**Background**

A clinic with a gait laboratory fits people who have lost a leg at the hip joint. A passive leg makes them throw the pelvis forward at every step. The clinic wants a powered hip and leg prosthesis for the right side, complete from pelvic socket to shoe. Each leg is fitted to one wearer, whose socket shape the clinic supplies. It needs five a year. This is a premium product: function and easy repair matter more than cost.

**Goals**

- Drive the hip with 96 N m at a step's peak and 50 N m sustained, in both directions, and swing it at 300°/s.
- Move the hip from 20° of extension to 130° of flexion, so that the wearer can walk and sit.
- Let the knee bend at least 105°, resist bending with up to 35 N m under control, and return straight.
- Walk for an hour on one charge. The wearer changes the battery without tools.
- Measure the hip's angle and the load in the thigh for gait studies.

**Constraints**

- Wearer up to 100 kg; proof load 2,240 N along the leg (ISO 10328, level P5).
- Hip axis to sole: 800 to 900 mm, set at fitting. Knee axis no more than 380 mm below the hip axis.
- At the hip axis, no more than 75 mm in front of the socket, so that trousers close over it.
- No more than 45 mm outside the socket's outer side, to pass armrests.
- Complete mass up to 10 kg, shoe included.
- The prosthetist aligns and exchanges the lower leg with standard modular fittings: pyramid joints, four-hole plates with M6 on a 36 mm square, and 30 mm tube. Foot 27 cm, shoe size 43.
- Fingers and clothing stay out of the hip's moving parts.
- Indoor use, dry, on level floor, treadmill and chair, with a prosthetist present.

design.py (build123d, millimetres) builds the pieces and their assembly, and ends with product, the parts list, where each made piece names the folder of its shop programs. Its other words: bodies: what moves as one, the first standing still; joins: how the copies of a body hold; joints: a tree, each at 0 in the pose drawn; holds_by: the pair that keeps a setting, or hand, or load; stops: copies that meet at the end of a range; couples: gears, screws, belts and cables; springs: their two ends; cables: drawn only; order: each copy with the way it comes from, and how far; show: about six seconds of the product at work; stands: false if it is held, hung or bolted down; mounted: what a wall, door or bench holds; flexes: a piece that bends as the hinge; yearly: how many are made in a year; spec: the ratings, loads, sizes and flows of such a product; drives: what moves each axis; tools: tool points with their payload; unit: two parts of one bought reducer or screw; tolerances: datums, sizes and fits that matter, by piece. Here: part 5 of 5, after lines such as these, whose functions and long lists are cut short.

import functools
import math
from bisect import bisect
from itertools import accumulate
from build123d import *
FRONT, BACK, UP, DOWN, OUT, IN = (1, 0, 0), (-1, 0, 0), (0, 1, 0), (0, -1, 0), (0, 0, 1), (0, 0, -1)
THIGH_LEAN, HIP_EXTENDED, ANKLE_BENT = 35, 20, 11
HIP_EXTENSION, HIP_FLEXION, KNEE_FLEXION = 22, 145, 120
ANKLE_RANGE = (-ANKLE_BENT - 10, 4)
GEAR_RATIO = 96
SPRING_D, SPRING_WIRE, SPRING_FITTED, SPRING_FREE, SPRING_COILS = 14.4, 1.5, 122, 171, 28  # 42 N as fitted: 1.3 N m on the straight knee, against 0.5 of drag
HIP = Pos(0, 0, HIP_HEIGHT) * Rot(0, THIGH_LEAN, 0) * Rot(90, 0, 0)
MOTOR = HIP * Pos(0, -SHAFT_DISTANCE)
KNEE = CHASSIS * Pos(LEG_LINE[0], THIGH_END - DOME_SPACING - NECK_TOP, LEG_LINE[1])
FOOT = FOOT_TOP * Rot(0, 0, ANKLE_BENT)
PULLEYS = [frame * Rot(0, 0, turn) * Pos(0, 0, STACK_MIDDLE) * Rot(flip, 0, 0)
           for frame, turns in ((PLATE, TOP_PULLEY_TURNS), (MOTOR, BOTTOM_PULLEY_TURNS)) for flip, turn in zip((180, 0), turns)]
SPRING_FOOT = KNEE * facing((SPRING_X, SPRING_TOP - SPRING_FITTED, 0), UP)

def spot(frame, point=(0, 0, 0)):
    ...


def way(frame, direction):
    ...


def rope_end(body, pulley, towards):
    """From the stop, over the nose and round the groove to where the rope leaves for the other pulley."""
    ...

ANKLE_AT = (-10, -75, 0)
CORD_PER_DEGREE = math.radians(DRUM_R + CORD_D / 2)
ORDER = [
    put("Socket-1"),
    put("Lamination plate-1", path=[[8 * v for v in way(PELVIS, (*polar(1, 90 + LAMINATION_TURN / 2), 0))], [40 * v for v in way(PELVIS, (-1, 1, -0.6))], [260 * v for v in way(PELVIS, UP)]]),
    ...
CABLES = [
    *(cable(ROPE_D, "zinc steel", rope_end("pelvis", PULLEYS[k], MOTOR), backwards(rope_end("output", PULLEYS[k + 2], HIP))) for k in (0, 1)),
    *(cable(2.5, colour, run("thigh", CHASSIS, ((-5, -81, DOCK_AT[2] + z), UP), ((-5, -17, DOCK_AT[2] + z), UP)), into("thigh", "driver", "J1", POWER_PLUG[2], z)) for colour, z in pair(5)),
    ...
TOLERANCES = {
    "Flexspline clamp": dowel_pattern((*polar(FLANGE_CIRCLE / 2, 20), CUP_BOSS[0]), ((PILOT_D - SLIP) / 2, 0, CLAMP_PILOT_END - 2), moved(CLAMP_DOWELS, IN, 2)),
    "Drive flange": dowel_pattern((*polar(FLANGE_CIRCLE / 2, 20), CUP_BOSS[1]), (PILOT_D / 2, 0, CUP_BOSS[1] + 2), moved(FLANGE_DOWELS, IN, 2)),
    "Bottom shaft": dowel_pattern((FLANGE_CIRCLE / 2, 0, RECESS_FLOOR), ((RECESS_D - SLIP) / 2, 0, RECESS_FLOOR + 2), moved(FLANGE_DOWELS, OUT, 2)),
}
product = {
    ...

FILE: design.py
    "joints": [
        {"name": "hip", "type": "hinge", "on": "pelvis", "moves": "thigh", "at": spot(HIP), "axis": way(HIP, OUT), "range": [HIP_EXTENDED - HIP_EXTENSION, HIP_EXTENDED + HIP_FLEXION]},
        {"name": "output", "type": "hinge", "on": "thigh", "moves": "output", "at": spot(MOTOR), "axis": way(MOTOR, OUT)},
        {"name": "rotor", "type": "hinge", "on": "thigh", "moves": "rotor", "at": spot(MOTOR), "axis": way(MOTOR, OUT)},
        {"name": "knee", "type": "hinge", "on": "thigh", "moves": "shank", "at": spot(KNEE), "axis": way(KNEE, IN), "range": [0, KNEE_FLEXION], "holds_by": "load"},
        {"name": "plunger", "type": "slide", "on": "shank", "moves": "plunger", "at": spot(SPRING_FOOT), "axis": way(KNEE, UP), "range": [0, math.ceil(KNEE_FLEXION * CORD_PER_DEGREE)]},
        # The foot has no pin: its spring bends all along its curl
        {"name": "ankle", "type": "hinge", "on": "shank", "moves": "foot", "at": spot(FOOT, ANKLE_AT), "axis": way(FOOT, OUT), "range": list(ANKLE_RANGE), "flexes": "Foot spring-1"},
    ],
    "stops": [{"joint": "knee", "at": 0, "between": ["Knee drum-1", "Bumper-1"]}, {"joint": "knee", "at": KNEE_FLEXION, "between": ["Knee drum-1", "Bumper-3"]}],
    "couples": [
        {"follows": "output", "drive": "hip", "ratio": 1, "cable": True},
        {"follows": "rotor", "drive": "output", "ratio": -GEAR_RATIO, "between": ["Wave generator-1", "Flexspline-1"], "unit": True},
        {"follows": "plunger", "drive": "knee", "ratio": CORD_PER_DEGREE, "cable": True},  # until the cord lies on the drum its lever is a tenth longer
    ],
    "springs": [{"copy": "Extension spring-1", "from": ["shank", spot(SPRING_FOOT, (0, 0, SPRING_FITTED))], "to": ["plunger", spot(SPRING_FOOT)]}],
    # 12 A give 0.74 N m, which the gear and the ropes (0.7 together) make 50 N m, with 14 W of heat; 24 A give the 96 N m of a step's peak
    "drives": [{"joint": "hip", "by": ["Stator-1", "Rotor-1"], "rated": 50, "peak": 96, "speed": 300, "brake": False}],
    "tools": [{"on": "Shoe sole-1", "at": spot(FOOT, (30, -151, 0)), "payload_kg": 0}],  # the leg swings only itself; its wearer of 100 kg stands on it, see the loads
    "stands": False,
    "mounted": ["Socket-1"],
    "tolerances": TOLERANCES,
    "cables": CABLES,
    "order": ORDER,
    "show": [
        {"move": {"knee": 45, "hip": 4, "ankle": -ANKLE_BENT}, "seconds": 0.7},
        {"move": {"knee": 75, "hip": 40}, "seconds": 0.7},
        {"move": {"knee": 4, "hip": 75}, "seconds": 0.8},
        {"move": {"knee": 95, "hip": 125}, "seconds": 1.4},
        {"move": {"knee": 80, "hip": 45}, "seconds": 1.2},
        {"move": {"knee": 45, "hip": 4}, "seconds": 0.6},
        {"move": {"knee": 0, "hip": 0, "ankle": 0}, "seconds": 0.6},
    ],
    "spec": {
        "grams": 8100,
        "volts": 32.4,
        "watts": 500,
        "loads": [
            {"joint": "hip", "newton_metres": 96}, {"on": "Foot adapter-1", "newtons": 2240, "way": way(KNEE, UP)},
            *({"on": f"Pulley-{k + 1}", "newtons": 4200, **dict(zip(("at", "way"), rope_end("", PULLEYS[k], other)[-1][1:]))} for k, other in ((1, MOTOR), (3, HIP)))],
    },
}
